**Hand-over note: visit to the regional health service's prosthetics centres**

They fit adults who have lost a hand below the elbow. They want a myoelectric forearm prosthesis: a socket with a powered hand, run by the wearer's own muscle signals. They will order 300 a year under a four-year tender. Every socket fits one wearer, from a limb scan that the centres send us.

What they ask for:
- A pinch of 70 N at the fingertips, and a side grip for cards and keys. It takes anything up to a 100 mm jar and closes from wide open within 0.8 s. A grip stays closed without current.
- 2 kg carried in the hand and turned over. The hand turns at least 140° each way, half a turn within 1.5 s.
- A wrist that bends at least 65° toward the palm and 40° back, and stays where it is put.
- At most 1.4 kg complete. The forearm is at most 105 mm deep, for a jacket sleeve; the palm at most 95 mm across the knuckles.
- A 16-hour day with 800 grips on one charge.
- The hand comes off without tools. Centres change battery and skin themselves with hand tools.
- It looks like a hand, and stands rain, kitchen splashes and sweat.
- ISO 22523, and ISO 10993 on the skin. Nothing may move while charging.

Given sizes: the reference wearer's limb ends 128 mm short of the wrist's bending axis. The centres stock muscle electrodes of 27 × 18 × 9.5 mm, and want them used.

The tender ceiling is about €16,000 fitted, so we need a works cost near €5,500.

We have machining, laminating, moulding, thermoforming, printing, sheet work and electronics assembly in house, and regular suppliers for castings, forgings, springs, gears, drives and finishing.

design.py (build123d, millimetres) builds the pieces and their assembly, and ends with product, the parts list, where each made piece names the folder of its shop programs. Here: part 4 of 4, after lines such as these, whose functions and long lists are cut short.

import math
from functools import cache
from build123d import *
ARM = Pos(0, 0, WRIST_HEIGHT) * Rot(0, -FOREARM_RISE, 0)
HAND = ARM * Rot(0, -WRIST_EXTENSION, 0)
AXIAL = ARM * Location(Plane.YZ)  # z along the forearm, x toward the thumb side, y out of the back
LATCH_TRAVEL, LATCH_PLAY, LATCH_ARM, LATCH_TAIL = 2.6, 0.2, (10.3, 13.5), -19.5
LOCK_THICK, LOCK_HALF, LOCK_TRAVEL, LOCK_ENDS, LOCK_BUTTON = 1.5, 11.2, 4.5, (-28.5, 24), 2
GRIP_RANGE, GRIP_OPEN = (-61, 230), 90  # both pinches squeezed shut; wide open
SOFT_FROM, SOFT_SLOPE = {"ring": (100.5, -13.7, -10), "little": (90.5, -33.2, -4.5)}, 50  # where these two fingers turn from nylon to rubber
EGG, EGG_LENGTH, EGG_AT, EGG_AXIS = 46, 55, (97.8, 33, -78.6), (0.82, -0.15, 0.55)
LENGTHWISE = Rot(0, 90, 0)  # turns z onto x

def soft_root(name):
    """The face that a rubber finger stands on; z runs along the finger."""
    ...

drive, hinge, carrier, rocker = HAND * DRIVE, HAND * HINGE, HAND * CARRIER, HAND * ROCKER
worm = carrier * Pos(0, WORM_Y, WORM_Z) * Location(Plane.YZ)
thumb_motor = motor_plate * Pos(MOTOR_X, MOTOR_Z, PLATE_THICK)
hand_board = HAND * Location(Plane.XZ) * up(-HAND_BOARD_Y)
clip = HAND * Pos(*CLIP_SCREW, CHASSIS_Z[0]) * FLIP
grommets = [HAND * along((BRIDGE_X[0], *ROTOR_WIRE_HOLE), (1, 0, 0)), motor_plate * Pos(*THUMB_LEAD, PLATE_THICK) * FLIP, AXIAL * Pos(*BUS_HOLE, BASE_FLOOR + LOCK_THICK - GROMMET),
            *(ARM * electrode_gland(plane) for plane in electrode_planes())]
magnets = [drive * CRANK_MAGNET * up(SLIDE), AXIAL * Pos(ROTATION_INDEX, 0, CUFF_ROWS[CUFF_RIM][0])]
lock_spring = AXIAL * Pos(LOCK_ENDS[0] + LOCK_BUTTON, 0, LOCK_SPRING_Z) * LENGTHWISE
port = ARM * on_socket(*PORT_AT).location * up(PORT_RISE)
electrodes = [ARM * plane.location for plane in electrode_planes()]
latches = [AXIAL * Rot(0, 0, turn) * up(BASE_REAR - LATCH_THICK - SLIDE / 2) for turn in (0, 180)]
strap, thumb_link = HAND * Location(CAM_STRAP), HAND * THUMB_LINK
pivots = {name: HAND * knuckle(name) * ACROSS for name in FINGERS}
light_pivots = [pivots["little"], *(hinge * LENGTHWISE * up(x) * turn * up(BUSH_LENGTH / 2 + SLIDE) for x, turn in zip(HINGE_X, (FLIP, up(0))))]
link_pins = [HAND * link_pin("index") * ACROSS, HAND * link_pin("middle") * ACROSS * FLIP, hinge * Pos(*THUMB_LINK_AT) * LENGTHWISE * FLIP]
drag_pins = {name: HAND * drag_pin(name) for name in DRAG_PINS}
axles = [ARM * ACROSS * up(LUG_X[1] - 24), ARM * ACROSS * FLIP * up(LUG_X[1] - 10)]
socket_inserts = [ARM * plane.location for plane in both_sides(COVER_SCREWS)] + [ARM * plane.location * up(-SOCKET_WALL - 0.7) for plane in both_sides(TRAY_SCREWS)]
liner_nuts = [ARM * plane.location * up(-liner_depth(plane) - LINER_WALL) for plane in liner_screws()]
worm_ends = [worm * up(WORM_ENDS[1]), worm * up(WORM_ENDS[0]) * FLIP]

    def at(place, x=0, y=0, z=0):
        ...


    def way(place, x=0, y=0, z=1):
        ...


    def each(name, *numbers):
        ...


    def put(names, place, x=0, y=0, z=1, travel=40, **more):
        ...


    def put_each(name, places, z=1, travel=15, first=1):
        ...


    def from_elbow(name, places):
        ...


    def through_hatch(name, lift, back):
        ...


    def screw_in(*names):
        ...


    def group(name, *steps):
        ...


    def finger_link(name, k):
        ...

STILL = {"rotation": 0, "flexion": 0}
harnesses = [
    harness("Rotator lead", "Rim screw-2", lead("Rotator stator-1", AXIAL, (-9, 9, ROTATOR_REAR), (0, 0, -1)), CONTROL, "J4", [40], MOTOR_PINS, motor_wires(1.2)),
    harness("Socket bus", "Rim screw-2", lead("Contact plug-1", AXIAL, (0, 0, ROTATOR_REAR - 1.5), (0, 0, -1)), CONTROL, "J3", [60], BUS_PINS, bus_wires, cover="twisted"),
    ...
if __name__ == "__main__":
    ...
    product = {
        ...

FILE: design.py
        "drives": [
            {"joint": "rotation", "by": ["Rotator stator-1", "Rotator rotor-1"], "rated": 1.5, "peak": 3, "speed": 150, "brake": True},
            {"joint": "grip", "by": ["Grip stator-1", "Grip rotor-1"], "rated": 3.8, "peak": 5.2, "speed": 245, "brake": True},
            {"joint": "thumb position", "by": ["Thumb motor-1", "Thumb motor shaft-1"], "rated": 0.4, "peak": 0.8, "speed": 52, "brake": True},  # 19 mNm x 71.1 x 0.3; the glove asks 0.2 to 0.4
        ],
        "tools": [{"on": "Chassis-1", "at": at(HAND, *EGG_AT), "payload_kg": 2}],
        "harnesses": harnesses,
        "order": [  # lock, detent, latches, spigot, cam, pins and gears go together with PTFE grease
            group("tray", "Controller tray-1", *put_each("Socket insert", socket_inserts[6:], first=7), put(each("Tray insert", 1, 2), ARM)),
            group("spigot", "Coupling spigot-1", put(["Wrist bearing inner-1", "Wrist bearing outer-1"], AXIAL, z=-1)),  # the spigot stands on the press's anvil, and a sleeve bears on the inner ring
            group("rotation unit", "Lamination ring-1", put("@spigot", AXIAL, z=-1, travel=60),
                  put(["Rotator circular spline-1", "Rotator flexspline-1", "Rotator wave generator-1"], AXIAL, z=-1), put(["Rotator stator-1", "Rotator rotor-1"], AXIAL, z=-1), *screw_in("Rotator screw"),
                  *screw_in("Spigot screw"), put("Coupling seal-1", AXIAL), put("Contact plug-1", AXIAL, z=-1, travel=70), *screw_in("Contact screw")),
            group("grip motor", "Motor flange-1", *[put([f"Motor bearing inner-{k}", f"Motor bearing outer-{k}"], HAND) for k in (1, 2)], put("Rotor shaft-1", HAND, z=-1),
                  put("Grip stator-1", HAND), put("Grip rotor-1", HAND)),  # the shaft's foot stands on the press's anvil
            group("crank", "Crank disc-1", put("Crank pin-1", HAND, z=-1), put("Index magnet-1", magnets[0], z=-1)),
            group("thumb motor", ["Thumb motor-1", "Thumb motor shaft-1"], put("Helical pinion-1", thumb_motor, z=-1)),
            group("thumb link", "Thumb link-1", put(["Swivel ring-1", "Swivel ball-1"], thumb_link), put("Cam strap-1", strap, -1, 0, 0), put("Fork pin-1", thumb_link)),
            group("thumb base", "Thumb hinge-1", put("Toothed segment-1", hinge, z=-1), *screw_in("Segment screw")),
            group("thumb core", "Thumb-1", put(each("Thumb insert", 1, 2, 3), thumb_motor, z=-1)),
            group("worm", "Worm-1", put("Helical wheel-1", worm, z=-1), *put_each("Worm bush", worm_ends)),
            group("thumb", "Thumb carrier-1", put("@thumb motor", thumb_motor), put("@thumb core", thumb_motor), *screw_in("Thumb screw"),  # the core turns the motor to its place before the glue sets
                  put("Cable grommet-2", grommets[1]), put("@worm", carrier, z=-1), put("Worm shaft-1", worm),
                  put("@thumb base", carrier, 0, 1, 0), put("Thumb pivot pin-1", carrier), put("@thumb link", hinge), put("Link pin-3", link_pins[2])),
            finger_link("index", 1), finger_link("middle", 2),
            group("rocker", "Rocker-1", put("Rocker bush-1", rocker), put("@index link", rocker, z=-1), put("Ball pin-1", rocker, z=-1),  # the rocker's flat back lies on the press's anvil
                  put("@middle link", rocker, z=-1), put("Ball pin-2", rocker, z=-1)),
            *[group(f"{name} finger", f"{name.title()} finger root-1", put(f"{name.title()} finger-1", HAND * soft_root(name))) for name in SOFT_FROM],
            group("wrist base", "Wrist base-1", put("Contact jack-1", AXIAL, z=-1), *screw_in("Jack screw"), put("Cable grommet-3", AXIAL),
                  put("Lock spring-1", lock_spring, z=-1), put("Detent spring-1", AXIAL), put("Detent ball-1", AXIAL), put("Lock plate-1", AXIAL)),
            group("wrist", "Coupling body-1", *put_each("Release latch", latches), *put_each("Latch spring", latches), put("@wrist base", AXIAL), put(each("Lock guide", 1, 2), AXIAL), *screw_in("Wrist screw"),
                  *put_each("Release button", [place * LENGTHWISE for place in latches]), put("Wrist cover-1", AXIAL, z=-1), *screw_in("Wrist cover screw"), put("Index magnet-2", AXIAL, z=-1)),
            group("hand", "Chassis-1", put("Knuckle bush-1", pivots["index"]), put("Knuckle bush-2", pivots["middle"], z=-1, travel=11),
                  put("Ring knuckle bush-1", pivots["ring"], z=-1), *put_each("Pivot bush", light_pivots, travel=8),
                  put("Wrist rotor-1", HAND, -1, 0, 0), *screw_in("Neck screw"), put("Cable grommet-1", grommets[0], z=-1), *put_each("Axle bush", axles), put(["Centring spring-1", "Spring arbor-1"], HAND, -1, 0, 0),
                  put("@wrist", AXIAL, z=-1), put("Long axle-1", axles[0]), put("Short axle-1", axles[1]), put("Hand board-1", hand_board), *screw_in("Hand board screw"),
                  put(["Grip reducer case-1", "Grip reducer output-1", "Grip reducer input-1", "Backstop ring-1", "Backstop driver-1"], HAND), put("@grip motor", HAND), *screw_in("Reducer screw"),
                  put("Index switch-1", HAND, z=-1), put("@crank", HAND, z=-1), *screw_in("Cam screw", "Crank screw"),
                  put("@thumb", HAND, z=-1), put("Thumb hinge pin-1", hinge, 1, 0, 0),
                  put("Index finger-1", pivots["index"], 1, 0, 0, 70), put("Knuckle pin-1", pivots["index"]),
                  put("Middle finger-1", pivots["middle"], 1, 0, 0, 70), put("Knuckle pin-2", pivots["middle"], z=-1, travel=60),
                  {"put": ["@rocker"], "path": [way(HAND, z=-12), way(HAND, -15, -70, 0)]}, put("Crank clip-1", rocker, -1, 0, 0), *put_each("Link pin", link_pins[:2], travel=30),
                  put("@ring finger", HAND, 1, 0, 0), put("Ring knuckle pin-1", pivots["ring"], z=-1), put("Long drag pin-1", drag_pins["middle"], travel=70),
                  put("@little finger", HAND, 1, 0, 0), put("Little knuckle pin-1", pivots["little"], z=-1), put("Short drag pin-1", drag_pins["ring"]),
                  put("Cable clip-1", clip), *screw_in("Clip screw"), put("Back shell-1", HAND), *screw_in("Back shell screw"), put("Palm shell-1", HAND, z=-1), *screw_in("Palm shell screw"),
                  *[put(f"Glove {section}-1", HAND, 1, 0, -0.5, 200) for section in ("cuff", "palm", "thumb", "fingers")]),  # vulcanised first, and rolled on and off as one
            group("socket", "Socket-1", *put_each("Socket insert", socket_inserts[:6]), through_hatch("@tray", 38, 20), *screw_in("Tray screw"),
                  put("Index switch-2", AXIAL), put("@rotation unit", AXIAL, travel=60), *screw_in("Ring screw", "Rim screw"), put("Charging port-1", port),
                  *[{"put": [f"Cable grommet-{k}"], "path": [way(place, -10, 0, 0), way(place, z=-22), way(ARM, -170, 0, 20)]} for k, place in enumerate(electrodes, 4)],
                  *from_elbow("Electrode cushion", electrodes), *from_elbow("Electrode", electrodes), put("Liner-1", ARM, -1, 0, 0.15, 190),
                  *from_elbow("Liner nut", liner_nuts), *screw_in("Liner screw", "Liner belly screw"), through_hatch("Controller board-1", 34, 10), *screw_in("Controller screw"),
                  put(each("Battery pad", 1, 2), ARM), put("Battery-1", ARM), put("Cover seal-1", ARM), put("Top cover-1", ARM, travel=50), *screw_in("Cover screw")),
            {"put": ["@hand"]},
            put("@socket", AXIAL, z=-1, aside={f"Release {part}-{k}": way(place, -LATCH_TRAVEL, 0, 0) for k, place in enumerate(latches, 1) for part in ("latch", "button")}),
            put("Egg-1", HAND, 0.18, 0.98, 0, 70),
        ],
        "show": [
            {"move": {"rotation": -85, "wrist lock": LOCK_TRAVEL}, "seconds": 0.7},
            {"move": {"rotation": 80}, "seconds": 1.1},
            {"move": {"rotation": 0, "flexion": 30}, "seconds": 0.7},
            {"move": {"flexion": 0}, "seconds": 0.5},
            {"move": {**STILL, "grip": GRIP_OPEN, "wrist lock": 0}, "seconds": 0.5},
            {"move": {**STILL, "grip": GRIP_OPEN, "egg": 70}, "seconds": 0.3},
            {"move": {**STILL, "grip": -52.5, "thumb position": 8}, "seconds": 0.7},
            {"move": {**STILL, "grip": GRIP_OPEN}, "seconds": 0.6},
            {"move": {**STILL, "grip": 224, "thumb position": 16}, "seconds": 0.7},
            {"move": {**STILL, "grip": GRIP_OPEN, "thumb position": 0}, "seconds": 0.6},
            {"move": {**STILL, "grip": GRIP_OPEN, "egg": 0}, "seconds": 0.3},
            {"move": {**STILL, "grip": 0}, "seconds": 0.5},
        ],
        "carries": [{"on": ["Index finger-1", "Middle finger-1"], "newtons": 70}],
        "spec": {
            "grams": 1200,
            "volts": 11.1,
            "work": [{"drive": "grip", "by": "motor", "out": "middle", "travel": 35, "newtons": 6000, "rated": 5200}],  # 70 N at the fingertips
        },
        "stands": False,
        "mounted": ["Socket-1"],  # worn on the limb
    }
